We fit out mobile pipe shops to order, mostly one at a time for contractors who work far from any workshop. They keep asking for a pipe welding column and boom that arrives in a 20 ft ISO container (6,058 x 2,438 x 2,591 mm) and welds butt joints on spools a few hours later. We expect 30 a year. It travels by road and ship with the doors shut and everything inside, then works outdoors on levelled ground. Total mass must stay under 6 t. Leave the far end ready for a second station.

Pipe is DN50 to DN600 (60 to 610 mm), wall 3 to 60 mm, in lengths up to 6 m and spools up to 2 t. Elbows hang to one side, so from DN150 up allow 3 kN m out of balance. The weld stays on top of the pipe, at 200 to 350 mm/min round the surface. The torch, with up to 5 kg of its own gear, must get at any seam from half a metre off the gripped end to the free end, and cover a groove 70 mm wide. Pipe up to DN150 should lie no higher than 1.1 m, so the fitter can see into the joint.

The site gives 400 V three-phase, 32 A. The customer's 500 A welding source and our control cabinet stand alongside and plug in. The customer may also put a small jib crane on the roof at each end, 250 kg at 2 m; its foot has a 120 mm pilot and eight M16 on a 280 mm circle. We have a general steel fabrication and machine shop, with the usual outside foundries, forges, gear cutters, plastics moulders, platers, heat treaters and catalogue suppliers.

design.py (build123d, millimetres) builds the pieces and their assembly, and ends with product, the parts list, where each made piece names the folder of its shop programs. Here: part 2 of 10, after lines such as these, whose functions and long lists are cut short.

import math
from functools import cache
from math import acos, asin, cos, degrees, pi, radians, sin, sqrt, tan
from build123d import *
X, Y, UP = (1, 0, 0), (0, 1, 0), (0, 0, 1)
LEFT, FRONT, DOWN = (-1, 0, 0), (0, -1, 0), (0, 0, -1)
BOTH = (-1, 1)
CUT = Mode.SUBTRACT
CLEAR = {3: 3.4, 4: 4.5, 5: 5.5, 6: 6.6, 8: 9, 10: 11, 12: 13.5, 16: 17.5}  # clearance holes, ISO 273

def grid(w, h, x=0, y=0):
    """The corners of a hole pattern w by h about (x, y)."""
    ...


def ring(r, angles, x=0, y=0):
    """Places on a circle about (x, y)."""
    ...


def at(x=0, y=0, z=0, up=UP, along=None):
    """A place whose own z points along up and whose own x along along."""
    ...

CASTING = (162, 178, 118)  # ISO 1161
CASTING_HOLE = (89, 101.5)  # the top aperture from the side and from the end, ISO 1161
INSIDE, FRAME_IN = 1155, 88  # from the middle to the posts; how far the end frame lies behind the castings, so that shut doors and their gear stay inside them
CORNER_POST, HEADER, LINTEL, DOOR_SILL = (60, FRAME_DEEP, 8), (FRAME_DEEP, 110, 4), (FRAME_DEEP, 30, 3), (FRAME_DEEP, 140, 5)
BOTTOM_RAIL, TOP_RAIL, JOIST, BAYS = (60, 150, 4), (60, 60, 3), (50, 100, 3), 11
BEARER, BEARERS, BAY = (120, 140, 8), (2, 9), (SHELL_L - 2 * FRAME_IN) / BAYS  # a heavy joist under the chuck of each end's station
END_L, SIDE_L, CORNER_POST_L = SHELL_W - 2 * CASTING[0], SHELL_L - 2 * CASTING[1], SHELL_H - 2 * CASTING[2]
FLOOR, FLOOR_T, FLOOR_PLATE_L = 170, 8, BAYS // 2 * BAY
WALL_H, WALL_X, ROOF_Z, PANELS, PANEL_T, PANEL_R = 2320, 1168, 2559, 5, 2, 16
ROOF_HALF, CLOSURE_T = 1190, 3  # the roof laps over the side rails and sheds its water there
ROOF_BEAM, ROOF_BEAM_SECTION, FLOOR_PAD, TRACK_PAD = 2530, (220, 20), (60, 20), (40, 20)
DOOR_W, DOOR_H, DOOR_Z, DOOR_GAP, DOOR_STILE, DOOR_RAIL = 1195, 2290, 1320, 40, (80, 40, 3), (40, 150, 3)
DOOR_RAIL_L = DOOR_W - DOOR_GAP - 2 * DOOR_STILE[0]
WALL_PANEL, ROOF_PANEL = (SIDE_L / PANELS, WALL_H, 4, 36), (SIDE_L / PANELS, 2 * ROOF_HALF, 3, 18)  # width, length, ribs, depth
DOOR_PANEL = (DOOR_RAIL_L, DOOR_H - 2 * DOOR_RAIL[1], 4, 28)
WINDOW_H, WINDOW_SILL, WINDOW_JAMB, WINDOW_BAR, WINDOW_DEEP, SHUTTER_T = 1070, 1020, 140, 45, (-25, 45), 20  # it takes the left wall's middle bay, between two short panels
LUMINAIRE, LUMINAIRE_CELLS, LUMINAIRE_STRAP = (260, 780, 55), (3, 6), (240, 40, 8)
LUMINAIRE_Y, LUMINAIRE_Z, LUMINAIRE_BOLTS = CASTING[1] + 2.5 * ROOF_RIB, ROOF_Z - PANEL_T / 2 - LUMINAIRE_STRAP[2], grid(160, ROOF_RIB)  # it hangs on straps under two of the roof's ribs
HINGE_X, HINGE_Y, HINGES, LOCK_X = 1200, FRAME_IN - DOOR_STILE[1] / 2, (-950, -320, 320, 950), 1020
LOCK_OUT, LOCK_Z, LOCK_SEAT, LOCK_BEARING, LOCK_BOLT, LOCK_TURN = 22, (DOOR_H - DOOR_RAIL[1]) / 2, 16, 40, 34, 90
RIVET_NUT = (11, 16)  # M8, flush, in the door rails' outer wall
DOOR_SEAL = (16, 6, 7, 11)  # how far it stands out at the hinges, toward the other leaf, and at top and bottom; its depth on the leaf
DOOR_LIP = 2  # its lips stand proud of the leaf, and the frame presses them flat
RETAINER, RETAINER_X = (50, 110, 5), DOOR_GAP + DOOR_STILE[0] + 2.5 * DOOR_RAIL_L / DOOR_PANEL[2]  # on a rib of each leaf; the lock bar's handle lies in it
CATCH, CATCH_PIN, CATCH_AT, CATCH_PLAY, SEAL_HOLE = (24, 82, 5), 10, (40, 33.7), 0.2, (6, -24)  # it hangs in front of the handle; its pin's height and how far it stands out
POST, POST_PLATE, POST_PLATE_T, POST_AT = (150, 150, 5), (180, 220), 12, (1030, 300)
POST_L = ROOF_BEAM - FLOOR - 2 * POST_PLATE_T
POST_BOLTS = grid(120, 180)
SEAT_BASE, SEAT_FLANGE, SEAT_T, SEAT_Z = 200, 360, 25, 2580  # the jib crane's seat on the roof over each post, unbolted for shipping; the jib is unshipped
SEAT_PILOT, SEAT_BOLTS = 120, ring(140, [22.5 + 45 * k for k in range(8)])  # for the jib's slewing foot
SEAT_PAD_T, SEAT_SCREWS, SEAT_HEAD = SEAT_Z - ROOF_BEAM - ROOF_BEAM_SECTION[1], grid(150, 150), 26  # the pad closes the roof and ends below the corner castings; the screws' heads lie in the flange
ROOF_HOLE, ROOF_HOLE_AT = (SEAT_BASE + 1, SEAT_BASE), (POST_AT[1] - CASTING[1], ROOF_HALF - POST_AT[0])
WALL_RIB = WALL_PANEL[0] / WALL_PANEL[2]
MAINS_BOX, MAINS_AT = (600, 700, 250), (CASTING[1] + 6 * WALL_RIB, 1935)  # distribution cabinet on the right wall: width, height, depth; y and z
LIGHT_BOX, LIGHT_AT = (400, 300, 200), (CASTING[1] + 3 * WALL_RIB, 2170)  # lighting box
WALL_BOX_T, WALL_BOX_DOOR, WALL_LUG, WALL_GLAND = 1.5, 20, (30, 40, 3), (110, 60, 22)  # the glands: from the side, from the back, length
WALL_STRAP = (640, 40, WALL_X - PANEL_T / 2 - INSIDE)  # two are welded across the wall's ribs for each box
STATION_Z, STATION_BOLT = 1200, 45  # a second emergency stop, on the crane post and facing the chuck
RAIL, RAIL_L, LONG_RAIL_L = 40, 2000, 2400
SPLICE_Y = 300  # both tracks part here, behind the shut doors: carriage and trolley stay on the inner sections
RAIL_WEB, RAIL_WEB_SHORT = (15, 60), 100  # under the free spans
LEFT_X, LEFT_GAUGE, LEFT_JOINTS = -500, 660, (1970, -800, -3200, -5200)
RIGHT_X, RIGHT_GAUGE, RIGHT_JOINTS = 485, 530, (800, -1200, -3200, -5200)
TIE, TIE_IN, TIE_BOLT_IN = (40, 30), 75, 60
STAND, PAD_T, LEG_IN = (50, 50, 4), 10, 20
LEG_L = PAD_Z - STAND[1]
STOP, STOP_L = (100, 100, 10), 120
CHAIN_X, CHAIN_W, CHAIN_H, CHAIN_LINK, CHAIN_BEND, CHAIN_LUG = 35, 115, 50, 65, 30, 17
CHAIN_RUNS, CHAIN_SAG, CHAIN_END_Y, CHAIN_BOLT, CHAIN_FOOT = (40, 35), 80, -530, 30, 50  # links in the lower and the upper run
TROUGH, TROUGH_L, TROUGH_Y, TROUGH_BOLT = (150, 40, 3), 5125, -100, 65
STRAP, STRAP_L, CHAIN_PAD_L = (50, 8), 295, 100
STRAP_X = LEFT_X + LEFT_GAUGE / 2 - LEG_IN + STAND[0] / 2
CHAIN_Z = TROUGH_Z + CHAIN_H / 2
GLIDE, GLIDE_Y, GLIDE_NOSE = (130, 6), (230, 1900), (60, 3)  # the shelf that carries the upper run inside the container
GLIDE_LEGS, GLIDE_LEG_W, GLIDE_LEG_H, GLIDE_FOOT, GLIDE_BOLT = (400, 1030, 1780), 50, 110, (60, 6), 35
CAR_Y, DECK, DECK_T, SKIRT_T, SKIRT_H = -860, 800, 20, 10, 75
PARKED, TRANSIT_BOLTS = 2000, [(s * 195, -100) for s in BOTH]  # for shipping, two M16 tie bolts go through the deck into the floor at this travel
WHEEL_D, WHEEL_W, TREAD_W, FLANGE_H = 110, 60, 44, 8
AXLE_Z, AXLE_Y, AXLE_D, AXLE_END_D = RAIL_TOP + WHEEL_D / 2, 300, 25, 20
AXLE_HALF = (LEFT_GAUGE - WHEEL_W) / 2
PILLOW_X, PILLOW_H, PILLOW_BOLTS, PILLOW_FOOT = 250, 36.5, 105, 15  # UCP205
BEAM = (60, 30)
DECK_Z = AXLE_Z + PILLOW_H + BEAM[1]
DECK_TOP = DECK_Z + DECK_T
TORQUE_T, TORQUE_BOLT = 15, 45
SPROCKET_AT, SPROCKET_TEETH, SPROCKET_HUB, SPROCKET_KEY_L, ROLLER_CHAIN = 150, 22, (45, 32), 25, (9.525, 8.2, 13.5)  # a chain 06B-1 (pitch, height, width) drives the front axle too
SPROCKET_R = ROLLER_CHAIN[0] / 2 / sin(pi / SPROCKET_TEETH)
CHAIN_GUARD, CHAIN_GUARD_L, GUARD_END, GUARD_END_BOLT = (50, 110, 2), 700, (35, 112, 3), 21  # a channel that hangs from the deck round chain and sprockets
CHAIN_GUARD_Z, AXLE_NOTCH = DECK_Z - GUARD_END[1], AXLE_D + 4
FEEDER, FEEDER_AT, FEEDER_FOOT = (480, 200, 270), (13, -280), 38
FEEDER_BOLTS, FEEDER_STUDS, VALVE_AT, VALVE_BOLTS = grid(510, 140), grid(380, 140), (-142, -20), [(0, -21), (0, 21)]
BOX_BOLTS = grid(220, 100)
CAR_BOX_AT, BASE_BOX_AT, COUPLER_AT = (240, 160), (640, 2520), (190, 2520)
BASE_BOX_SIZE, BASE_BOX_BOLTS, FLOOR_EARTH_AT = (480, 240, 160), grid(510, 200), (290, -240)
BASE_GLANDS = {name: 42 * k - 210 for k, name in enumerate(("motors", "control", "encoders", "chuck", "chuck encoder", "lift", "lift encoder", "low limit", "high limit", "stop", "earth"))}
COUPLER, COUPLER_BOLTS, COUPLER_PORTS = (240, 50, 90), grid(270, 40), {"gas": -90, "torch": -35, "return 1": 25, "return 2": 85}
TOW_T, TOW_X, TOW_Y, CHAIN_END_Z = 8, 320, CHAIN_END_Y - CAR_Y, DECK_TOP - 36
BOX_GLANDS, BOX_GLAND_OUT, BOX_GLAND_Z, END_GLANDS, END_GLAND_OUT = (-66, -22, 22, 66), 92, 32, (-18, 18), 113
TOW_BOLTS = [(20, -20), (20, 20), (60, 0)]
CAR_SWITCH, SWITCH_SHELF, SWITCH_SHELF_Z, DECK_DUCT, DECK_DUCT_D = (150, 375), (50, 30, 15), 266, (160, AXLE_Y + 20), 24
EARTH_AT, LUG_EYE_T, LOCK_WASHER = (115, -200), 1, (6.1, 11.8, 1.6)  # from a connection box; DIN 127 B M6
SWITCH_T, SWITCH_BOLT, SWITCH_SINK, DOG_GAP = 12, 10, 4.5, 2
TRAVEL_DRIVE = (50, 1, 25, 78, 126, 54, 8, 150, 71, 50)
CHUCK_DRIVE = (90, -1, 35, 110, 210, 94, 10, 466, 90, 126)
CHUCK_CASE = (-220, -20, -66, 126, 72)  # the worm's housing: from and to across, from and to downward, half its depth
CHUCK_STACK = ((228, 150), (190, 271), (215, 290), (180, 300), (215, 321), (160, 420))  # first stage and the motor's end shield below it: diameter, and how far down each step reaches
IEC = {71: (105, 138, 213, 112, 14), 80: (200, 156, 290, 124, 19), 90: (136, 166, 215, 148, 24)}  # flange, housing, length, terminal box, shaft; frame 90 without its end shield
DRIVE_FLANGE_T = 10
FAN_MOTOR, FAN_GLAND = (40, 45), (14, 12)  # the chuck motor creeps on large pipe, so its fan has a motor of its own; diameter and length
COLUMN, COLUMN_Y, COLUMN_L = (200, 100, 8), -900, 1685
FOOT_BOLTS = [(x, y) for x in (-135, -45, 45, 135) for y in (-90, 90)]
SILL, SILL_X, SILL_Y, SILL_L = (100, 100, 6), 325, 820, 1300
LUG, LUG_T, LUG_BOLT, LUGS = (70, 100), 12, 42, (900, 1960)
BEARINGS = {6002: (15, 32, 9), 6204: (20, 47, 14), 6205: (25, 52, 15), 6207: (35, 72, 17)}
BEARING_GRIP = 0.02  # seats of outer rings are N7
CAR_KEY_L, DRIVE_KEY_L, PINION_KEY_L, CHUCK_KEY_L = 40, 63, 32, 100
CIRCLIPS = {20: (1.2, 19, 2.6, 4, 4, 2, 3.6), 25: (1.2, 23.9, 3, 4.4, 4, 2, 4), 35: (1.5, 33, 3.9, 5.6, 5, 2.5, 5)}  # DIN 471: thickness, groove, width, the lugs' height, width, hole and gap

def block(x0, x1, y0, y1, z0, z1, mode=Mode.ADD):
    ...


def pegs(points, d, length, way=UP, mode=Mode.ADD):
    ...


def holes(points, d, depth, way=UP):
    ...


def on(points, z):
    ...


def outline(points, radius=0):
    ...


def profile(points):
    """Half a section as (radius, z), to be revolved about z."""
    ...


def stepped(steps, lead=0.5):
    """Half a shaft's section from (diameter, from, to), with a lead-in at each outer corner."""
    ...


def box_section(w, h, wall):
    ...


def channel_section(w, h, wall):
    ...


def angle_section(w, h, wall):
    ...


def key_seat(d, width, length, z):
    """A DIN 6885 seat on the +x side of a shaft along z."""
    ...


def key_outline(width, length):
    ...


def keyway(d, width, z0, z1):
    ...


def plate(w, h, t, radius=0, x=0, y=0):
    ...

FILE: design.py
@cache
def make_switch():
    with BuildPart() as switch:
        plate(40, 26, SWITCH_T, 2)
        with Locations(*[(s * SWITCH_BOLT, 0, SWITCH_T) for s in BOTH]):
            CounterBoreHole(CLEAR[4] / 2, 4, SWITCH_SINK)
    return switch.part


@cache
def make_ring_terminal():
    with BuildPart() as terminal:
        pegs([(0, 0, 0)], 12, LUG_EYE_T)
        block(0, 14, -2.4, 2.4, 0, LUG_EYE_T)
        pegs([(12.2, 0, 3.35)], 6.7, 14.3, X)
        holes([(0, 0, 0)], 6.4, LUG_EYE_T)
    return terminal.part


@cache
def make_earth_stud():
    with BuildPart() as stud:
        pegs([(0, 0, 0)], 6, 12)
    return stud.part


@cache
def make_terminal_box():
    with BuildPart() as box:
        plate(240, 120, 4, 8)
        plate(190, 140, 62, 8)
        extrude(Plane.XY.offset(62) * outline([(-97, -72), (97, -72), (97, 72), (-97, 72)], 8), amount=18)
        for s in BOTH:
            pegs([(x, s * BOX_GLAND_OUT, BOX_GLAND_Z) for x in BOX_GLANDS], 30, 22, (0, -s, 0))
            pegs([(s * END_GLAND_OUT, y, BOX_GLAND_Z) for y in END_GLANDS], 22, 18, (-s, 0, 0))
        holes(on(BOX_BOLTS, 0), CLEAR[6], 4)
        holes(on(grid(170, 120), 77), 9, 3)
    return box.part


@cache
def make_connection_box():
    w, d, h = BASE_BOX_SIZE
    with BuildPart() as box:
        plate(w + 50, d - 20, 4, 8)
        plate(w, d, h - 20, 8)
        extrude(Plane.XY.offset(h - 20) * outline([(-w / 2 - 2, -d / 2 - 2), (w / 2 + 2, -d / 2 - 2), (w / 2 + 2, d / 2 + 2), (-w / 2 - 2, d / 2 + 2)], 8), amount=20)
        pegs([(x, -d / 2, BOX_GLAND_Z) for x in BASE_GLANDS.values()], 30, 22, FRONT)  # a gland for each of the machine's cables
        pegs([(w / 2, 0, h / 2)], 20, 22, X)  # and one for the feed from the mains cabinet
        for x in (-160, 0, 160):  # sockets for the cabinet's plugs: motors and brakes with earth; encoders; control and stop circuit
            block(x - 60, x + 60, d / 2, d / 2 + 28, 50, 93)
            block(x - 52, x + 52, d / 2 + 10, d / 2 + 28, 54, 89, CUT)
        holes(on(BASE_BOX_BOLTS, 0), CLEAR[6], 4)
        holes(on(grid(w - 20, d - 20), h - 3), 9, 3)
    return box.part


@cache
def make_weld_coupler():
    w, d, h = COUPLER
    with BuildPart() as coupler:  # the machine's leads are plugged in at the front, those of the welding source at the back
        plate(w + 50, 60, 4, 5)
        plate(w, d, h, 5)
        for name, x in COUPLER_PORTS.items():
            size = 20 if name == "gas" else 40
            pegs([(x, -d / 2 - 22, BOX_GLAND_Z)], size, d + 44, Y)
            holes([(x, d / 2 + 22, BOX_GLAND_Z)], size / 3, 30, FRONT)
        holes(on(COUPLER_BOLTS, 0), CLEAR[6], 4)
    return coupler.part


@cache
def make_stop_station():
    with BuildPart() as station:
        plate(40, 2 * STATION_BOLT + 16, 4, 4)
        plate(70, 70, 52, 6)
        pegs([(35, 0, 26)], 20, 18, X)  # gland
        holes([(0, s * STATION_BOLT, 0) for s in BOTH], CLEAR[5], 4)
        holes([(0, 0, 52)], 22, 16, DOWN)
    return station.part


# Gear motors: the output along z with its flange below, the worm along y

def drive_bolts(drive):
    return ring(drive[5], (90, 90 + 90 * drive[1], 270))


@cache
def make_gearbox(drive):
    a, hand, bore, face, flange, _, bolt, reach, frame, _ = drive
    x, half, long = hand * a, 0.8 * a, 1.2 * a
    with BuildPart() as case:
        pegs([(0, 0, -half)], 1.86 * a, 2 * half)
        block(hand * 0.38 * a, hand * 1.62 * a, -long, long, -0.66 * a, 0.66 * a)
        for z in (-half, half - 0.2 * a):  # mounting ears
            for s in BOTH:
                block(-hand * 1.2 * a, 0, s * 0.42 * a, s * 0.72 * a, z, z + 0.2 * a)
        for k in range(-2, 3):  # cooling ribs
            block(hand * 1.6 * a, hand * 1.7 * a, -long, long, (0.28 * k - 0.04) * a, (0.28 * k + 0.04) * a)
        pegs([(0, 0, -face)], 1.7 * a, face - half)
        pegs([(0, 0, -face)], flange, DRIVE_FLANGE_T)
        pegs([(x, long, 0)], 1.3 * a, reach - long, Y)
        if reach > 2 * long:  # the first stage
            pegs([(x, 1.5 * a, 0)], 1.9 * a, reach - 1.5 * a - 22, Y)
            pegs([(x, y, 0) for y in (1.5 * a, (reach + 1.5 * a) / 2)], 2.3 * a, 0.2 * a, Y)
        pegs([(x, reach, 0)], IEC[frame][0], 10, FRONT)
        holes([(0, 0, -0.4 * a)], 1.62 * a, 0.8 * a)
        holes([(x, 8 - long, 0)], 0.5 * a + 0.2, reach + long, Y)
        holes([(x, -long, 0)], 0.8 * a, 3, Y)
        holes([(0, 0, -face)], bore + 16.2, face + half)
        holes(on(drive_bolts(drive), -face), CLEAR[bolt], DRIVE_FLANGE_T)
    return case.part


def make_chuck_gearbox():
    a, hand, bore, face, flange, _, bolt, reach, frame, out = CHUCK_DRIVE
    x0, x1, top, foot, half = CHUCK_CASE
    starts = [foot] + [end for _, end in CHUCK_STACK]
    steps = [(d / 2, y) for (d, end), start in zip(CHUCK_STACK, starts) for y in (start, end)]
    with BuildPart() as case:
        block(x0, x1, top, foot, -half, half)
        fillet(case.edges().filter_by(Axis.Y), 20)
        pegs([(0, 0, -half)], 1.86 * a, 2 * half)
        pegs([(0, 0, -face)], 1.7 * a, face - half)
        pegs([(0, 0, -face)], flange, DRIVE_FLANGE_T)
        revolve(Pos(hand * out) * outline([(0, foot), *steps, (IEC[frame][0] / 2, reach), (0, reach)]), Axis((hand * out, 0, 0), Y))
        pegs([(x, starts[1], z) for x, z in ring(105, range(30, 360, 60), hand * out)], 15, 7, Y)  # flange bolts
        holes([(0, 0, -0.4 * a)], 1.62 * a, 0.8 * a)
        holes([(hand * a, top + 8, 0)], 0.5 * a + 0.2, reach - top - 16, Y)
        holes([(hand * out, reach, 0)], IEC[frame][4] + 0.2, 30.1, FRONT)
        holes([(0, 0, -face)], bore + 16.2, face + half)
        holes(on(drive_bolts(CHUCK_DRIVE), -face), CLEAR[bolt], DRIVE_FLANGE_T)
    return case.part


def make_chuck_worm():
    with BuildPart() as worm:  # the motor's pinion meshes with its lower end
        pegs([(0, 0, CHUCK_CASE[2] + 8.1)], 0.5 * CHUCK_DRIVE[0], CHUCK_DRIVE[7] - CHUCK_CASE[2] - 16.2)
    return worm.part


@cache
def make_worm_wheel(drive):
    a, _, bore = drive[:3]
    with BuildPart() as wheel:
        pegs([(0, 0, -0.8 * a)], bore + 16, 1.6 * a)
        pegs([(0, 0, 0.1 - 0.4 * a)], bore + 26, 0.8 * a - 0.2)
        pegs([(0, 0, -0.25 * a)], 1.5 * a - 1, 0.5 * a)
        holes([(0, 0, -a)], bore, 2 * a)
        keyway(bore, 8 if bore < 31 else 10, -a, a)
    return wheel.part


@cache
def make_worm(drive):
    a, reach = drive[0], drive[7]
    with BuildPart() as worm:
        pegs([(0, 0, 8.1 - 1.2 * a)], 0.5 * a, reach + 1.2 * a - 38.2)
    return worm.part


@cache
def make_motor(frame):
    """IEC induction motor: the flange on z = 0, the body above it, the terminal box on +x."""
    flange, body, long, box, shaft = IEC[frame]
    front, back = 0.19 * body + 11, long - 0.4 * body
    with BuildPart() as motor:
        with BuildSketch(Plane.XY.offset(front)):
            Circle(0.44 * body)
            with PolarLocations(0.45 * body, 24):
                Rectangle(0.1 * body, 0.02 * body)
        extrude(amount=back - front)
        pegs([(0, 0, 0)], flange, 11)
        pegs([(0, 0, 0)], min(flange, 137), front)
        pegs([(0, 0, front)], 0.96 * body, 0.12 * body)
        block(0.4 * body, box - 8, -45, 45, front + 8, front + 98)
        block(box - 8, box, -47, 47, front + 6, front + 100)
        pegs([(box - 28, 45, front + 53)], 24, 16, Y)
        holes([(0, 0, 0)], shaft + 0.2, long)
        holes([(0, 0, front)], 0.5 * body + 0.6, back - front - 20)
        if flange > body:
            pegs(on(ring(82.5, (45, 135, 225, 315)), 11), 16, 7)  # flange bolts
    return motor.part


@cache
def make_cowl(frame):
    _, body, long, _, _ = IEC[frame]
    with BuildPart() as cowl:
        pegs([(0, 0, long)], body, 0.4 * body, DOWN)
        fillet(cowl.edges().group_by(Axis.Z)[-1], 0.05 * body)
        holes([(0, 0, long - 3)], 0.86 * body, body, DOWN)
        with BuildSketch(Plane.XY.offset(long)):
            for k in (0.36, 0.26, 0.16):
                Circle(body * (k + 0.03))
                Circle(body * (k - 0.03), mode=CUT)
            with PolarLocations(0, 2, 0, 180):
                Rectangle(body, 0.05 * body, mode=CUT)
        extrude(amount=-4, mode=CUT)
    return cowl.part


def fan_blades(frame):
    _, body, long, _, _ = IEC[frame]
    with Locations((0, 0, long - 0.2 * body)):
        with PolarLocations(0.19 * body, 5):
            Box(0.36 * body, 3, 0.16 * body)


@cache
def make_rotor(frame, fan=True):
    _, body, long, _, shaft = IEC[frame]
    front, back = 0.19 * body + 11, long - 0.4 * body
    with BuildPart() as rotor:
        pegs([(0, 0, -30)], shaft, 30 + (long - 0.1 * body if fan else back))
        pegs([(0, 0, front + 0.1)], 0.5 * body, back - front - 20.2)
        if fan:
            fan_blades(frame)
    return rotor.part


def fan_glands(frame):
    """The mouths of the fan lead's glands: behind the terminal box, and on the cowl."""
    _, body, long, box, _ = IEC[frame]
    return at(box - 28, 0, 0.19 * body + 108 + FAN_GLAND[1]), at(body / 2 - 1 + FAN_GLAND[1], 0, long - 0.2 * body, X)


def make_inverter_motor(frame):
    with BuildPart() as motor:
        add(make_motor(frame))
        with Locations(fan_glands(frame)[0]):
            Cylinder(FAN_GLAND[0] / 2, FAN_GLAND[1], align=(Align.CENTER, Align.CENTER, Align.MAX))
    return motor.part


def make_fan_cowl(frame):
    with BuildPart() as cowl:  # the fan and its motor are drawn as one with the cowl that carries them
        add(make_cowl(frame))
        pegs([(0, 0, IEC[frame][2])], *FAN_MOTOR, DOWN)
        fan_blades(frame)
        with Locations(fan_glands(frame)[1]):
            Cylinder(FAN_GLAND[0] / 2, FAN_GLAND[1], align=(Align.CENTER, Align.CENTER, Align.MAX))
    return cowl.part


# Container

def tube(section, length, plane=Plane.XY):
    """A cut length of hollow section, its middle at the origin."""
    with BuildPart() as part:
        extrude(plane * box_section(*section), amount=length / 2, both=True)
    return part.part


def rib_line(width, ribs, deep):
    """The corners of a trapezoidal sheet's middle line."""
    corners = [((k + f) * width / ribs, h) for k in range(ribs) for f, h in ((0.13, 0), (0.37, deep), (0.63, deep), (0.87, 0))]
    return [(0, 0), *corners, (width, 0)]


def ribbed_panel(width, length, ribs, deep):
    with BuildPart() as panel:
        with BuildSketch(Plane.XZ):
            with BuildLine():
                FilletPolyline(*rib_line(width, ribs, deep), radius=PANEL_R + PANEL_T / 2)
            trace(line_width=PANEL_T)
        extrude(amount=length, dir=Y)
    return panel.part


def floor_ties(x, gauge, joints):
    """The bolts of the ties that lie on the container's floor."""
    return [(x + s * (gauge / 2 - TIE_BOLT_IN), y) for y in (joints[0] - TIE_IN, SPLICE_Y + TIE_IN, SPLICE_Y - TIE_IN) for s in BOTH]


def floor_bolts():
    ties = floor_ties(LEFT_X, LEFT_GAUGE, LEFT_JOINTS) + floor_ties(RIGHT_X, RIGHT_GAUGE, RIGHT_JOINTS)
    stops = [(LEFT_X + s * (LEFT_GAUGE / 2 - k), LEFT_JOINTS[0] + TIE_IN) for s in BOTH for k in (0, TIE_BOLT_IN)]
    lugs = [(RIGHT_X + s * (SILL_X + SILL[0] / 2 + LUG_BOLT), y) for s in BOTH for y in LUGS]
    transit = [(LEFT_X + x, CAR_Y + PARKED + y) for x, y in TRANSIT_BOLTS]
    boxes = [(BASE_BOX_AT[0] + x, BASE_BOX_AT[1] + y) for x, y in BASE_BOX_BOLTS + [FLOOR_EARTH_AT]] + [(COUPLER_AT[0] + x, COUPLER_AT[1] + y) for x, y in COUPLER_BOLTS]
    return {6: boxes + [(CHAIN_X, y + GLIDE_BOLT) for y in GLIDE_LEGS], 10: ties + stops, 12: [(POST_AT[0] + x, POST_AT[1] + y) for x, y in POST_BOLTS], 16: lugs + transit}


@cache
def make_corner_casting(hand):
    w, d, h = CASTING
    with BuildPart() as casting:  # ISO 1161, as it sits at the top
        block(-w / 2, w / 2, 0, d, 0, h)
        block(20 - w / 2, w / 2 - 20, 20, d - 20, 15, h - 28.5, CUT)
        extrude(Plane((0, 0, h / 2 - 6), x_dir=UP, z_dir=Y) * key_outline(51, 73), amount=20, mode=CUT)
        extrude(Plane((0, d / 2 + 12, h / 2 - 6), x_dir=Y, z_dir=X) * key_outline(51, 79.5), amount=w, both=True, mode=CUT)
        extrude(Plane((hand * (CASTING_HOLE[0] - w / 2), CASTING_HOLE[1], h), x_dir=Y, z_dir=DOWN) * key_outline(63.5, 124.5), amount=28.5, mode=CUT)
    return casting.part


def make_corner_post():
    return tube(CORNER_POST, CORNER_POST_L)


def make_door_header():
    return tube(HEADER, END_L, Plane.YZ)


def make_door_lintel():
    return tube(LINTEL, 2 * INSIDE, Plane.YZ)


def make_door_sill():
    return tube(DOOR_SILL, END_L, Plane.YZ)


def make_bottom_side_rail():
    return tube(BOTTOM_RAIL, SIDE_L, Plane.XZ)


def make_top_side_rail():
    return tube(TOP_RAIL, SIDE_L, Plane.XZ)


def make_floor_joist():
    return tube(JOIST, 2 * INSIDE, Plane.YZ)


def make_floor_bearer():
    return tube(BEARER, 2 * INSIDE, Plane.YZ)


def floor_plate(side, length, bolts):
    with BuildPart() as part:
        block(0, side * INSIDE, FRAME_IN, FRAME_IN + length, 0, FLOOR_T)
        for d, points in bolts.items():
            if own := [(x, y) for x, y in points if x * side > 0]:
                holes(on(own, 0), d if d < FLOOR_T else CLEAR[d], FLOOR_T)
    return part.part


def make_left_floor_plate():
    return floor_plate(-1, FLOOR_PLATE_L, floor_bolts())


def make_right_floor_plate():
    return floor_plate(1, FLOOR_PLATE_L, floor_bolts())


def make_middle_floor_plate():
    return floor_plate(1, BAY, {})


def make_wall_panel():
    return ribbed_panel(*WALL_PANEL)


def make_sill_panel():
    return ribbed_panel(WALL_PANEL[0], WINDOW_SILL, *WALL_PANEL[2:])


def make_head_panel():
    return ribbed_panel(WALL_PANEL[0], WALL_H - WINDOW_SILL - WINDOW_H, *WALL_PANEL[2:])


def make_window():
    with BuildPart() as window:  # its two steel shutters are closed
        block(-WALL_PANEL[0] / 2, WALL_PANEL[0] / 2, 0, WINDOW_H, *WINDOW_DEEP)
        for s in BOTH:
            for face, shutter in zip(WINDOW_DEEP, (-SHUTTER_T / 2, SHUTTER_T / 2)):
                block(s * WINDOW_BAR / 2, s * (WALL_PANEL[0] / 2 - WINDOW_JAMB), WINDOW_BAR, WINDOW_H - WINDOW_BAR, face, shutter, CUT)
    return window.part


def make_luminaire_strap():
    with BuildPart() as strap:
        plate(*LUMINAIRE_STRAP)
        holes([(x, 0, 0) for x, _ in LUMINAIRE_BOLTS[::2]], 5, LUMINAIRE_STRAP[2])
    return strap.part


def make_luminaire():
    (w, l, h), (across, along) = LUMINAIRE, LUMINAIRE_CELLS
    with BuildPart() as lamp:
        block(-w / 2, w / 2, -l / 2, l / 2, -h, 0)
        with BuildSketch(Plane.XY.offset(-h)):
            with GridLocations((w - 20) / across, (l - 20) / along, across, along):
                Rectangle((w - 20) / across - 8, (l - 20) / along - 8)
        extrude(amount=h - 2, mode=CUT)  # the louvre's cells; the tubes behind them are not drawn
        pegs([(0, l / 2, -h / 2)], 20, 18, Y)  # gland
        holes(on(LUMINAIRE_BOLTS, -2), CLEAR[5], 2)
    return lamp.part


def make_roof_panel():
    return ribbed_panel(*ROOF_PANEL)


def make_crane_roof_panel():
    with BuildPart() as panel:
        add(make_roof_panel())
        with Locations(ROOF_HOLE_AT):
            Box(*ROOF_HOLE, 4 * ROOF_PANEL[3], mode=CUT)
    return panel.part


def make_roof_closure():
    width, _, ribs, deep = ROOF_PANEL
    foot = FLOOR + WALL_H + TOP_RAIL[1] - ROOF_Z
    with BuildSketch() as sheet:
        with BuildLine():
            FilletPolyline(*rib_line(width, ribs, deep), radius=PANEL_R + PANEL_T / 2)
        trace(line_width=PANEL_T)
    with BuildPart() as closure:  # stands on the side rail and fills the roof's ribs from below
        with BuildSketch():
            with BuildLine():
                FilletPolyline(*rib_line(width, ribs, deep), radius=PANEL_R + PANEL_T / 2)
                Polyline((width, 0), (width, foot), (0, foot), (0, 0))
            make_face()
            add(sheet.sketch, mode=CUT)
        extrude(amount=CLOSURE_T, dir=UP)
    return closure.part


def make_roof_beam():
    with BuildPart() as beam:
        plate(2 * INSIDE, *ROOF_BEAM_SECTION)
        holes([(POST_AT[0] + x, y, 0) for x, y in POST_BOLTS], 12, ROOF_BEAM_SECTION[1])
    return beam.part


def make_door_stile():
    return tube(DOOR_STILE, DOOR_H)


def make_door_rail():
    with BuildPart() as rail:
        add(tube(DOOR_RAIL, DOOR_RAIL_L, Plane.YZ))
        holes([(LOCK_X - (DOOR_GAP + DOOR_W) / 2 + s * LOCK_BOLT, -DOOR_RAIL[0] / 2, 0) for s in BOTH], RIVET_NUT[0], DOOR_RAIL[2], Y)
    return rail.part


def make_door_panel():
    return ribbed_panel(*DOOR_PANEL)


@cache
def make_hinge_lug():
    with BuildPart() as lug:
        for s in BOTH:
            block(-6, 15, 0, DOOR_STILE[1] / 2, s * 40, s * 55)
            pegs([(0, 0, s * 40)], 30, 15, (0, 0, s))
        pegs([(0, 0, -40)], 16, 80)
    return lug.part


@cache
def make_hinge_blade():
    with BuildPart() as blade:
        pegs([(0, 0, -40)], 32, 80)
        block(0, DOOR_GAP, -8, 8, -40, 40)
        holes([(0, 0, -40)], 16.2, 80)
    return blade.part


@cache
def make_lock_bar():
    with BuildSketch() as lug:  # its two flats meet the bracket's plate, locked and unlocked
        add(outline([(-LOCK_OUT, -LOCK_OUT), (LOCK_SEAT, -LOCK_OUT), (LOCK_SEAT, LOCK_SEAT), (-LOCK_OUT, LOCK_SEAT)]))
        fillet([v for v in lug.vertices() if v.X > 0 and v.Y > 0], LOCK_SEAT)
    with BuildPart() as bar:
        pegs([(0, 0, -DOOR_H / 2 - 45)], 30, DOOR_H + 90)
        for s in BOTH:
            extrude(Plane.XY.offset(s * (LOCK_Z - LOCK_BEARING / 2 - 0.2)) * lug.sketch, amount=20, dir=(0, 0, -s))
            block(0, 32, -6, 6, s * (DOOR_H / 2 + 15), s * (DOOR_H / 2 + 45))  # cam
        block(-400, 0, -6, 4, -15, 15)  # handle
    return bar.part


@cache
def make_lock_bracket():
    with BuildPart() as bracket:
        block(-45, 45, LOCK_SEAT, LOCK_OUT, -50, 50)
        block(-21, 21, 0, LOCK_SEAT, -LOCK_BEARING / 2, LOCK_BEARING / 2)
        pegs([(0, 0, -LOCK_BEARING / 2)], 42, LOCK_BEARING)
        holes([(0, 0, -LOCK_BEARING / 2)], 30.4, LOCK_BEARING)
        holes([(s * LOCK_BOLT, LOCK_SEAT, 0) for s in BOTH], CLEAR[8], LOCK_OUT - LOCK_SEAT, Y)
    return bracket.part


@cache
def make_handle_retainer():
    (w, h, t), (high, out) = RETAINER, CATCH_AT
    lip, ledge = out + CATCH[2] + CATCH_PLAY, high + CATCH[0] / 2 - CATCH[1] - 2
    with BuildPart() as retainer:  # the catch hangs on the pin above the handle, and its tip lies behind the lip below it
        plate(w, h, t, 6, 0, high + 25 - h / 2)
        pegs([(0, high, 0)], CATCH[0], out - CATCH_PLAY)
        pegs([(0, high, 0)], CATCH_PIN, lip)
        pegs([(0, high, lip)], CATCH_PIN + 8, 3)
        block(-15, 15, ledge - 6, ledge, 0, lip + t)
        block(-15, 15, ledge, ledge + 15, lip, lip + t)
        holes([(0, SEAL_HOLE[1], lip)], SEAL_HOLE[0], t)
    return retainer.part


@cache
def make_retainer_catch():
    w, long, t = CATCH
    with BuildPart() as catch:
        with BuildSketch():
            SlotCenterPoint((0, (w - long) / 2), (0, 0), w)
        extrude(amount=t)
        holes([(0, 0, 0)], CATCH_PIN + CATCH_PLAY, t)
        holes([(0, SEAL_HOLE[1] - CATCH_AT[0], 0)], SEAL_HOLE[0], t)  # for a seal through catch and lip
    return catch.part


def make_rivet_nut():
    with BuildPart() as nut:  # drawn without its bulge
        pegs([(0, 0, 0)], *RIVET_NUT)
        holes([(0, 0, 0)], 8, RIVET_NUT[1])
    return nut.part


@cache
def make_door_seal():
    heel, side, end, deep = DOOR_SEAL
    with BuildPart() as seal:
        block(DOOR_GAP - heel, DOOR_W + side, DOOR_STILE[1] / 2 - deep, DOOR_STILE[1] / 2 + DOOR_LIP, -DOOR_H / 2 - end, DOOR_H / 2 + end)
        block(DOOR_GAP, DOOR_W, 0, DOOR_STILE[1], -DOOR_H / 2, DOOR_H / 2, CUT)
    return seal.part


@cache
def make_lock_keeper():
    lip = -DOOR_STILE[1] - LOCK_OUT - 6.3
    with BuildPart() as keeper:  # the bar's cam turns in behind its lip
        block(-45, 45, -12, 0, -20, 20)
        block(35, 45, lip, 0, -15, 15)
        block(17, 45, lip - 8, lip, -15, 15)
    return keeper.part


def make_post_pad():
    with BuildPart() as pad:
        plate(*POST_PLATE, FLOOR_PAD[1], 10)
        holes(on(POST_BOLTS, 0), 12, FLOOR_PAD[1])
    return pad.part


def make_anchor_pad():
    with BuildPart() as pad:
        plate(FLOOR_PAD[0], *FLOOR_PAD)
        holes([(0, 0, 0)], 16, FLOOR_PAD[1])
    return pad.part


def make_track_pad():
    with BuildPart() as pad:
        plate(TRACK_PAD[0], *TRACK_PAD)
        holes([(0, 0, 0)], 10, TRACK_PAD[1])
    return pad.part


def make_crane_post():
    with BuildPart() as post:
        add(tube(POST, POST_L))
        holes([(s * STATION_BOLT, POST[1] / 2, STATION_Z - (FLOOR + ROOF_BEAM) / 2) for s in BOTH], 5, POST[2], FRONT)
    return post.part


def make_post_plate():
    with BuildPart() as part:
        plate(*POST_PLATE, POST_PLATE_T, 10)
        holes(on(POST_BOLTS + [(0, 0)], 0), CLEAR[12], POST_PLATE_T)
    return part.part


def make_lashing_ring():
    with BuildPart() as lashing:  # ring and clip are drawn as one piece
        block(-20, 20, -12, 12, 0, 20)
        with Locations((0, -30, 8)):
            Torus(30, 6)
    return lashing.part


def make_seat_pad():
    with BuildPart() as pad:
        plate(SEAT_BASE, SEAT_BASE, SEAT_PAD_T)
        holes(on(SEAT_SCREWS, SEAT_PAD_T), 16, 24, DOWN)
    return pad.part


def make_seat_base():
    with BuildPart() as base:
        plate(SEAT_BASE, SEAT_BASE, SEAT_T, 10)
        holes(on(SEAT_SCREWS, 0), CLEAR[16], SEAT_T)
    return base.part


def make_seat_flange():
    with BuildPart() as flange:
        plate(SEAT_FLANGE, SEAT_FLANGE, SEAT_T, 10)
        holes([(0, 0, 0)], SEAT_PILOT, SEAT_T)
        holes(on(SEAT_BOLTS, 0), 16, SEAT_T)
        holes(on(SEAT_SCREWS, 0), SEAT_HEAD, SEAT_T)
    return flange.part


def make_wall_strap():
    with BuildPart() as strap:
        plate(*WALL_STRAP)
        holes([(s * WALL_RIB / 2, 0, 0) for s in BOTH], 8, WALL_STRAP[2])
    return strap.part


def wall_bolts(size):
    return grid(WALL_RIB, size[1] + WALL_LUG[1])


def wall_gland(size, side, end=-1):
    """The mouth of a gland in a wall box's floor, or (end 1) in its top."""
    return at(side * (size[0] / 2 - WALL_GLAND[0]), end * (size[1] / 2 + WALL_GLAND[2]), WALL_GLAND[1], (0, end, 0))


def wall_box(size, glands):
    """A sheet steel enclosure with its back on z = 0 and its door shut; the switchgear inside is not drawn"""
    (w, h, deep), t = size, WALL_BOX_T
    rim = deep - WALL_BOX_DOOR
    plate(w, h, rim, 3)
    block(10 - w / 2, w / 2 - 10, 10 - h / 2, h / 2 - 10, rim, rim + 3)  # gasket
    with BuildSketch(Plane.XY.offset(rim + 3)) as door:
        RectangleRounded(w - 4, h - 4, 5)
    extrude(door.sketch, amount=WALL_BOX_DOOR - 3)
    block(t - w / 2, w / 2 - t, t - h / 2, h / 2 - t, t, rim - t, CUT)
    pegs([(2 - w / 2, s * (h / 2 - 60) - 25, rim + 2) for s in BOTH], 14, 50, Y)  # hinges
    pegs([(w / 2 - 40, 0, deep)], 28, 6)  # quarter-turn lock
    for x, y in wall_bolts(size):
        plate(*WALL_LUG, 0, x, y)
    holes(on(wall_bolts(size), 0), CLEAR[8], WALL_LUG[2])
    with Locations(*[wall_gland(size, *gland) for gland in glands]):
        Cylinder(14, WALL_GLAND[2], align=(Align.CENTER, Align.CENTER, Align.MAX))


def make_mains_cabinet():
    _, h, deep = MAINS_BOX
    with BuildPart() as cabinet:
        wall_box(MAINS_BOX, [(-1,), (1,)])
        block(-32, 32, h / 4 - 32, h / 4 + 32, deep, deep + 8)  # the main isolator's handle
        block(-7, 7, h / 4 - 28, h / 4 + 28, deep + 8, deep + 30)
        pegs([(0, -h / 2, deep / 3)], 70, 45, FRONT)  # inlet for the site's supply, IEC 60309
        holes([(0, -h / 2 - 5, deep / 3)], 63, 40, FRONT)
    return cabinet.part


def make_lighting_box():
    with BuildPart() as part:
        wall_box(LIGHT_BOX, [(-1,), (-1, 1)])
    return part.part


# Tracks

def rail(length):
    with BuildPart() as part:
        block(-RAIL / 2, RAIL / 2, 0, length, 0, RAIL)
    return part.part


def make_rail():
    return rail(RAIL_L)


def make_long_rail():
    return rail(LONG_RAIL_L)


def make_inner_rail():
    return rail(LEFT_JOINTS[0] - SPLICE_Y)


def make_sill_rail():
    return rail(SPLICE_Y - LEFT_JOINTS[1])


def make_parking_rail():
    return rail(RIGHT_JOINTS[0] - SPLICE_Y)


def make_long_sill_rail():
    return rail(SPLICE_Y - RIGHT_JOINTS[1])


def rail_web(span):
    with BuildPart() as web:
        block(-RAIL_WEB[0] / 2, RAIL_WEB[0] / 2, RAIL_WEB_SHORT, span - RAIL_WEB_SHORT, -RAIL_WEB[1], 0)
    return web.part


def make_rail_web():
    return rail_web(RAIL_L)


def make_long_rail_web():
    return rail_web(LONG_RAIL_L)


def make_short_rail_web():
    return rail_web(-RIGHT_JOINTS[1])


def tie(gauge, dog=False):
    with BuildPart() as part:
        Box(gauge - RAIL, *TIE)
        if dog:
            holes([(CAR_SWITCH[0], 0, -TIE[1] / 2)], 10, TIE[1])
        holes([(s * (gauge / 2 - TIE_BOLT_IN), 0, -TIE[1] / 2) for s in BOTH], CLEAR[10], TIE[1])
    return part.part


def make_wide_tie():
    return tie(LEFT_GAUGE)


def make_end_tie():
    return tie(LEFT_GAUGE, dog=True)


def make_narrow_tie():
    return tie(RIGHT_GAUGE)


def stand_bar(gauge):
    with BuildPart() as part:
        extrude(Plane.YZ * box_section(*STAND), amount=gauge / 2 - LEG_IN + STAND[0] / 2 + 10, both=True)
    return part.part


def make_wide_stand_bar():
    return stand_bar(LEFT_GAUGE)


def make_narrow_stand_bar():
    return stand_bar(RIGHT_GAUGE)


def make_stand_leg():
    with BuildPart() as leg:
        extrude(box_section(*STAND), amount=LEG_L)
    return leg.part


def make_stand_pad():
    with BuildPart() as pad:
        plate(140, 190, PAD_T, 8, -10)
        holes(on(grid(TIE_BOLT_IN, 2 * TIE_IN, -TIE_BOLT_IN / 2), 0), 10, PAD_T)
    return pad.part


def make_end_stop():
    with BuildPart() as stop:
        extrude(Plane.YZ * angle_section(*STOP), amount=STOP_L / 2, both=True)
        holes([(s * TIE_BOLT_IN / 2, TIE_IN, 0) for s in BOTH], CLEAR[10], STOP[2])
    return stop.part


def make_trough_strap():
    with BuildPart() as strap:
        block(0, STRAP_L, -STRAP[0] / 2, STRAP[0] / 2, 0, STRAP[1])
        holes([(CHAIN_X - STRAP_X + s * TROUGH_BOLT, 0, 0) for s in BOTH], 6, STRAP[1])
    return strap.part


def make_trough():
    with BuildPart() as trough:
        extrude(Plane.YZ * channel_section(*TROUGH), amount=TROUGH_L)
        holes([(TROUGH_Y - y, s * TROUGH_BOLT, 0) for y in LEFT_JOINTS[1:] for s in BOTH], CLEAR[6], TROUGH[2])
        holes([(TROUGH_Y - chain_places()[0].position.Y - CHAIN_FOOT, s * CHAIN_BOLT, 0) for s in BOTH], CLEAR[5], TROUGH[2])
    return trough.part


def make_chain_pad():
    with BuildPart() as pad:
        plate(CHAIN_PAD_L, *STRAP)
        holes([(s * CHAIN_BOLT, 0, 0) for s in BOTH], 5, STRAP[1])
    return pad.part


def make_glide_shelf():
    with BuildPart() as shelf:
        block(-GLIDE[0] / 2, GLIDE[0] / 2, *GLIDE_Y, 0, GLIDE[1])
        holes([(0, y + GLIDE_BOLT, 0) for y in GLIDE_LEGS], 16, GLIDE[1])  # for the key to the legs' screws
    return shelf.part


def make_glide_nose():
    d, wall = GLIDE_NOSE
    with BuildPart() as nose:  # the sagging chain rides up over it
        pegs([(0, 0, -GLIDE[0] / 2)], d, GLIDE[0])
        holes([(0, 0, -GLIDE[0] / 2)], d - 2 * wall, GLIDE[0])
    return nose.part


def make_glide_leg():
    with BuildPart() as leg:
        extrude(Plane.YZ * angle_section(GLIDE_FOOT[0], GLIDE_LEG_H, GLIDE_FOOT[1]), amount=GLIDE_LEG_W / 2, both=True)
        holes([(0, GLIDE_BOLT, 0)], CLEAR[6], GLIDE_FOOT[1])
    return leg.part


def chain_slopes(passed=0):
    """Each link's direction in the y-z plane, from the trough to the carriage, after so many links have run down through the bend. Inside the container the upper run lies on its shelf."""
    carried = max(0, int((CHAIN_END_Y - GLIDE_Y[0]) / CHAIN_LINK) - 2 * passed)
    upper = CHAIN_RUNS[1] - passed - carried - 1
    bend = list(range(180 - CHAIN_BEND, 0, -CHAIN_BEND))
    rise = CHAIN_END_Z - CHAIN_Z - sum(CHAIN_LINK * sin(radians(a)) for a in bend)
    sag = CHAIN_SAG * (upper / CHAIN_RUNS[1]) ** 2
    heights = [rise * sin(pi * k / upper / 2) ** 2 - sag * sin(pi * k / upper) ** 2 for k in range(upper + 1)]
    return [180] * (CHAIN_RUNS[0] + passed) + bend + [degrees(asin((b - a) / CHAIN_LINK)) for a, b in zip(heights, heights[1:])] + [0] * (carried + 1)


def chain_places():
    """The place of each link's first pivot, x along the link."""
    places, y, z = [], CHAIN_END_Y, CHAIN_END_Z
    for a in chain_slopes()[::-1]:
        y, z = y - CHAIN_LINK * cos(radians(a)), z - CHAIN_LINK * sin(radians(a))
        places.append(at(CHAIN_X, y, z, X) * Rot(0, 0, a))
    return places[::-1]


def chain_cheeks(x0, x1, eye, z0, z1):
    """A pair of side plates from x0 to x1, round about the pivot at x = eye."""
    for s in BOTH:
        block(x0, x1, -CHAIN_H / 2, CHAIN_H / 2, s * z0, s * z1)
        pegs([(eye, 0, s * z0)], CHAIN_H, z1 - z0, (0, 0, s))


@cache
def make_chain_link():
    half, clear = CHAIN_W / 2, CHAIN_H / 2 + 0.3
    with BuildPart() as link:
        chain_cheeks(0, CHAIN_LINK - clear, 0, half - 16, half - 8.1)
        chain_cheeks(clear, CHAIN_LINK, CHAIN_LINK, half - 7.9, half)
        for s in BOTH:
            block(clear, CHAIN_LINK - clear, -CHAIN_H / 2, CHAIN_H / 2, s * (half - 16.2), s * half)
            block(12.5, CHAIN_LINK - 12.5, s * (CHAIN_H / 2 - 6), s * (CHAIN_H / 2 - 1), 16.2 - half, half - 16.2)  # crossbar
            pegs([(0, 0, s * (half - 9))], 16, 7, (0, 0, s))
        holes([(CHAIN_LINK, 0, -half)], 16.2, CHAIN_W)
        holes([(CHAIN_LINK - CHAIN_LUG, 0, -half)], 6.2, CHAIN_W)
    return link.part

@cache
def make_chain_foot():
    half = CHAIN_W / 2
    with BuildPart() as foot:
        chain_cheeks(-70, 0, 0, half - 7.9, half)
        block(-70, -30, CHAIN_H / 2 - 5, CHAIN_H / 2, -half, half)
        holes([(0, 0, -half)], 16.2, CHAIN_W)
        holes([(-CHAIN_FOOT, CHAIN_H / 2, s * CHAIN_BOLT) for s in BOTH], CLEAR[5], 5, FRONT)
    return foot.part


@cache
def make_chain_head():
    half, top = CHAIN_W / 2, DECK_TOP - CHAIN_END_Z
    with BuildPart() as head:
        chain_cheeks(0, 40, 0, half - 16, half - 8.1)
        for s in BOTH:
            block(-15, 40, 0, top, s * (half - 16), s * (half - 8.1))
            pegs([(0, 0, s * (half - 9))], 16, 7, (0, 0, s))
            pegs([(-CHAIN_LUG, 0, s * (half - 9))], 6, 7, (0, 0, s))  # locks the last link
        block(-15, 40, top - 6, top, 9 - half, half - 9)
        holes([(0, top, s * CHAIN_BOLT) for s in BOTH], 5, 6, FRONT)
    return head.part


# Carriage

def make_deck():
    with BuildPart() as deck:
        plate(DECK, DECK, DECK_T)
        with BuildSketch():  # the travel motor stands in it
            with Locations((0, AXLE_Y - TRAVEL_DRIVE[0] - 22)):
                RectangleRounded(148, 196, 20)
        extrude(amount=DECK_T, mode=CUT)
        holes([(x, y + COLUMN_Y - CAR_Y, 0) for x, y in FOOT_BOLTS], 16, DECK_T)
        holes([(x + FEEDER_AT[0], y + FEEDER_AT[1], 0) for x, y in FEEDER_BOLTS], 8, DECK_T)
        holes([(x + TOW_X, y + TOW_Y, 0) for x, y in TOW_BOLTS], 8, DECK_T)
        holes([(x + CAR_BOX_AT[0], y + CAR_BOX_AT[1], 0) for x, y in BOX_BOLTS + [EARTH_AT]], 6, DECK_T)
        holes([(TRAVEL_DRIVE[3] + TORQUE_T / 2, AXLE_Y + s * TORQUE_BOLT, 0) for s in BOTH], CLEAR[8], DECK_T)
        holes(on(TRANSIT_BOLTS, 0), CLEAR[16], DECK_T)
        holes([(-SPROCKET_AT, s * (CHAIN_GUARD_L / 2 + GUARD_END_BOLT), 0) for s in BOTH], 6, DECK_T)
        holes([(*DECK_DUCT, 0)], DECK_DUCT_D, DECK_T)  # switch leads
    return deck.part


def make_end_skirt():
    edge = [(0, -SKIRT_H), (275, -SKIRT_H), (280, -95), (298, -95), (298, -35), (362, -35), (362, -95), (380, -95), (385, -SKIRT_H), (DECK / 2, -SKIRT_H), (DECK / 2, 0)]
    with BuildPart() as skirt:
        extrude(outline(edge[1:] + [(-x, y) for x, y in edge[:0:-1]]), amount=SKIRT_T, dir=UP)
    return skirt.part


def make_switch_shelf():
    with BuildPart() as shelf:
        plate(*SWITCH_SHELF)
        holes([(s * SWITCH_BOLT, 0, 0) for s in BOTH], 4, SWITCH_SHELF[2])
    return shelf.part


def make_side_skirt():
    with BuildPart() as skirt:
        plate(DECK - 2 * SKIRT_T, SKIRT_H, SKIRT_T, y=-SKIRT_H / 2)
    return skirt.part


def make_axle_beam():
    with BuildPart() as beam:
        block(-BEAM[0] / 2, BEAM[0] / 2, -375, 375, 0, BEAM[1])
        holes([(0, j * AXLE_Y + k * PILLOW_BOLTS / 2, 0) for j in BOTH for k in BOTH], 12, BEAM[1])
    return beam.part


@cache
def make_pillow_block():
    with BuildPart() as housing:
        pegs([(0, 0, -13.5)], 69, 27)
        block(-70, 70, PILLOW_H - PILLOW_FOOT, PILLOW_H, -19, 19)
        holes([(0, 0, -19)], 33.9, 38)
        holes([(s * PILLOW_BOLTS / 2, PILLOW_H, 0) for s in BOTH], 13, PILLOW_FOOT, FRONT)
    return housing.part


@cache
def make_pillow_insert():
    with BuildPart() as insert:
        pegs([(0, 0, -14.3)], 33.7, 37)
        holes([(0, 0, -14.3)], AXLE_D, 37)
        holes([(0, 0, 18)], 6, 17, FRONT)
    return insert.part


def make_axle():
    clip = AXLE_HALF + WHEEL_W + 0.1
    half = [(AXLE_END_D - 0.02, AXLE_HALF, clip), (CIRCLIPS[20][1], clip, clip + 1.3), (AXLE_END_D - 0.02, clip + 1.3, clip + 5)]
    with BuildPart() as axle:
        revolve(stepped([(d, -b, -a) for d, a, b in half[::-1]] + [(AXLE_D - 0.02, -AXLE_HALF, AXLE_HALF)] + half), Axis.Z)
        for s in BOTH:
            key_seat(AXLE_END_D, 6, CAR_KEY_L, s * LEFT_GAUGE / 2)
        key_seat(AXLE_D, 8, DRIVE_KEY_L, 0)
        key_seat(AXLE_D, 8, SPROCKET_KEY_L, SPROCKET_AT)
    return axle.part


@cache
def make_sprocket():
    d, long = SPROCKET_HUB
    with BuildPart() as sprocket:  # drawn to the chain's inner edge, without its teeth
        pegs([(0, 0, -long / 2)], d, long)
        pegs([(0, 0, -long / 2)], 2 * SPROCKET_R - ROLLER_CHAIN[1], ROLLER_CHAIN[2])
        holes([(0, 0, -long / 2)], AXLE_D, long)
        keyway(AXLE_D, 8, -long / 2, long / 2)
        holes([(0, 0, long / 4)], 6, d / 2, FRONT)
    return sprocket.part


@cache
def make_axle_chain():
    _, high, wide = ROLLER_CHAIN
    with BuildPart() as chain:
        with BuildSketch():
            SlotCenterToCenter(2 * AXLE_Y, 2 * SPROCKET_R + high)
            SlotCenterToCenter(2 * AXLE_Y, 2 * SPROCKET_R - high, mode=CUT)
        extrude(amount=wide)
    return chain.part


def make_chain_guard():
    with BuildPart() as guard:
        extrude(Plane.YZ * channel_section(*CHAIN_GUARD), amount=CHAIN_GUARD_L / 2, both=True)
        with BuildSketch(Plane.XZ):  # notches for the axles
            for s in BOTH:
                SlotCenterPoint((s * AXLE_Y, CHAIN_GUARD[1]), (s * AXLE_Y, AXLE_Z - CHAIN_GUARD_Z), AXLE_NOTCH)
        extrude(amount=CHAIN_GUARD[0], both=True, mode=CUT)
    return guard.part


def make_guard_end():
    with BuildPart() as end:
        extrude(Plane.YZ * angle_section(*GUARD_END), amount=CHAIN_GUARD[0] / 2, both=True)
        holes([(0, GUARD_END_BOLT, 0)], CLEAR[6], GUARD_END[2])
    return end.part


def flanged(d):
    """The rim of a double-flanged wheel, from one face to the other."""
    half = [(d / 2, TREAD_W / 2), (d / 2 + FLANGE_H, TREAD_W / 2 + 2), (d / 2 + FLANGE_H, WHEEL_W / 2 - 1), (d / 2 + FLANGE_H - 1, WHEEL_W / 2)]
    return [(r, -z) for r, z in half[::-1]] + half


def bored(d, half):
    """A plain bore with its lead-ins, from the upper face to the lower."""
    return [(d / 2 + 0.5, half), (d / 2, half - 0.5), (d / 2, 0.5 - half), (d / 2 + 0.5, -half)]


def bearing_seats(number, half):
    """A bore with a bearing seat at each end, from the upper face to the lower."""
    _, outside, width = BEARINGS[number]
    r = (outside - BEARING_GRIP) / 2
    upper = [(r + 0.5, half), (r, half - 0.5), (r, half - width), (outside / 2 - 3, half - width)]
    return upper + [(r, -z) for r, z in upper[::-1]]


def make_carriage_wheel():
    with BuildPart() as wheel:
        revolve(profile(flanged(WHEEL_D) + bored(AXLE_END_D, WHEEL_W / 2)), Axis.Z)
        keyway(AXLE_END_D, 6, -WHEEL_W / 2, WHEEL_W / 2)
    return wheel.part


def make_torque_plate():
    with BuildPart() as part:
        extrude(outline([(-65, DECK_Z - AXLE_Z), (-65, -30), (-30, -63), (30, -63), (65, -30), (65, DECK_Z - AXLE_Z)]), amount=TORQUE_T, dir=UP)
        holes([(0, 0, 0)], 34, TORQUE_T)
        holes(on(drive_bolts(TRAVEL_DRIVE), 0), 8, TORQUE_T)
        holes([(s * TORQUE_BOLT, DECK_Z - AXLE_Z, TORQUE_T / 2) for s in BOTH], 8, 22, FRONT)
    return part.part


def make_tow_plate():
    reach = CHAIN_X - LEFT_X - TOW_X
    with BuildPart() as part:
        plate(reach + CHAIN_BOLT + 15, 76, TOW_T, 8, (reach + CHAIN_BOLT + 15) / 2)
        holes(on(TOW_BOLTS, 0), CLEAR[8], TOW_T)
        holes([(reach + s * CHAIN_BOLT, 0, 0) for s in BOTH], CLEAR[5], TOW_T)
    return part.part


@cache
def make_feeder_case():
    (w, d, h), low = FEEDER, FEEDER_FOOT
    side = lambda k: Plane.XZ * outline([(k - w / 2, low + k), (w / 2 - k, low + k), (w / 2 - k, low + h - k), (40 + k - w / 2, low + h - k), (k - w / 2, low + h - 92)], 8 - k)
    with BuildPart() as case:
        extrude(side(0), amount=d / 2, both=True)
        extrude(side(2), amount=d / 2 - 2, both=True, mode=CUT)
        extrude(Plane.XZ * outline([(-35, low + h - 1), (-5, low + h - 1), (0, low + h + 60), (42, low + h + 100), (38, low + h + 130), (10, low + h + 122), (-28, low + h + 75)], 0.8), amount=8, both=True)  # lifting hook
        block(5, 135, -d / 2, 1 - d / 2, low + 42, low + 66, CUT)  # grip
        holes([(-w / 2, 0, low + 150)], 30, 3, X)
        holes([(w / 2, 0, low + 70)], 44, 3, LEFT)
        holes(on(FEEDER_STUDS, low), 8, 2)
        holes([(VALVE_AT[0] + x, VALVE_AT[1] + y, low + h) for x, y in VALVE_BOLTS], 4, 2, DOWN)
        for size, out in ((26, 4), (12, 10)):  # door latches
            pegs([(x, -d / 2, low + z) for x, z in ((-154, 224), (-121, 152), (184, 220))], size, out, FRONT)
    return case.part
